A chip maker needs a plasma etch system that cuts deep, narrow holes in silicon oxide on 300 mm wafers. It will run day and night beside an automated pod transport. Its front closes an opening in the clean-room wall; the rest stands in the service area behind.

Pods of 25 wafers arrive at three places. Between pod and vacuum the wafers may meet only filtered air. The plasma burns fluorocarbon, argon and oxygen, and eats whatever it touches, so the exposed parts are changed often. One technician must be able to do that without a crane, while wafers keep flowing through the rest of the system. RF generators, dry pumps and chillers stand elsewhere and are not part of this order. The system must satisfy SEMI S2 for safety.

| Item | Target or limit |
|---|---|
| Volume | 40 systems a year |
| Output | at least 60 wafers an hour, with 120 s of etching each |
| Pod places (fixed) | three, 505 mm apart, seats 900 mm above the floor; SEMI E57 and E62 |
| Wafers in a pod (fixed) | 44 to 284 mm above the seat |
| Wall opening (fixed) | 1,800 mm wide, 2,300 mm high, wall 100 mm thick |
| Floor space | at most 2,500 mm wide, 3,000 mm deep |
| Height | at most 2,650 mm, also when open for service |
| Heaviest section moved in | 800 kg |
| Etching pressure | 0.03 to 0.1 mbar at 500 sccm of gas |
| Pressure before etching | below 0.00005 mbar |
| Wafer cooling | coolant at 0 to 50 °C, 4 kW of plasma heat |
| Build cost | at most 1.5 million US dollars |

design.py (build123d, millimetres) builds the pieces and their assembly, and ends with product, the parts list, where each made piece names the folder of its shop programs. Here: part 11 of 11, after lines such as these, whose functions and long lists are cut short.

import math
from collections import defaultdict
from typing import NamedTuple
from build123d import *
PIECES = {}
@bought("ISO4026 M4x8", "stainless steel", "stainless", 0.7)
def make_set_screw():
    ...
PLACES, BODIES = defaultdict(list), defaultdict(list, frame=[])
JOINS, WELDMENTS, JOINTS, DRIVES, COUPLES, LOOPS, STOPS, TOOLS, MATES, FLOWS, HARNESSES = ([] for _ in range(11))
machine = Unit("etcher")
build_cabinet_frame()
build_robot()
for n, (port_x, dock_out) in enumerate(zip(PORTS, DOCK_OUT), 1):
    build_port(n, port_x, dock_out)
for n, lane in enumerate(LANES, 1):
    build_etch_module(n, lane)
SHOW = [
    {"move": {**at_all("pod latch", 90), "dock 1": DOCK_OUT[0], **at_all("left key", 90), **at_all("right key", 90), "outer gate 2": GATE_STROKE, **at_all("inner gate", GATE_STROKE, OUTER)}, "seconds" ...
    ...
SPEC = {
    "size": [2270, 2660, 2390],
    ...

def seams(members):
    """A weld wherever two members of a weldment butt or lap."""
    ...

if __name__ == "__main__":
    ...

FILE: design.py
    product = {
        "name": "three-chamber 300 mm oxide plasma etch system",
        "yearly": 40,
        "pieces": {name: PIECES[name] for name in PLACES},
        "bodies": dict(BODIES),
        "joins": JOINS + [seam for members in WELDMENTS for seam in seams(members)],
        "joints": JOINTS,
        "stops": STOPS,
        "loops": LOOPS,
        "couples": COUPLES,
        "drives": DRIVES,
        "tools": TOOLS,
        # Supply: 208 V three-phase, 32 A, by the main switch in the left side, then breaker and contactors in the roof box.
        # 208 V, standing: only the safety relay and the coils of the two contactors in series (0.2 A). Any of the four emergency-offs (front, and each gas box)
        #   drops both, and with them all that follows; they come in again only by the start button, and only if both mirror contacts have closed.
        # 208 V, switched: two filter fans (0.6 A each); the drives (8 A), which feed track, lift with its brake, turn, reach and aligner, and give each
        #   module 24 V at 16 A; the distribution unit (10 A), which feeds and earths the turbo pumps (5 A each) and gives 24 V to the system controller.
        # The controller feeds light curtain, ports, the dump valve of their air and the aligner's vacuum valves; a broken curtain dumps the air.
        # A module's board fuses its 24 V for arm, pendulum valve, hoist, gas sticks and matchers, works the pilot valves, and reads gauges, lifts and interlocks.
        #   Its two force-guided relays hang on the interlock switches by wire: one powers arm, gates and buffers, the other the gas panel and the chuck supply.
        # RF generators, dry pumps, chillers, cooling water, exhaust and spectrometer stand apart: their lines end at the coaxial cables, the KF flanges, the coolant
        #   and exhaust hoses, the service plugs and the light guides.
        "harnesses": HARNESSES,
        "order": machine.steps,
        "show": SHOW,
        "spec": SPEC,
    }
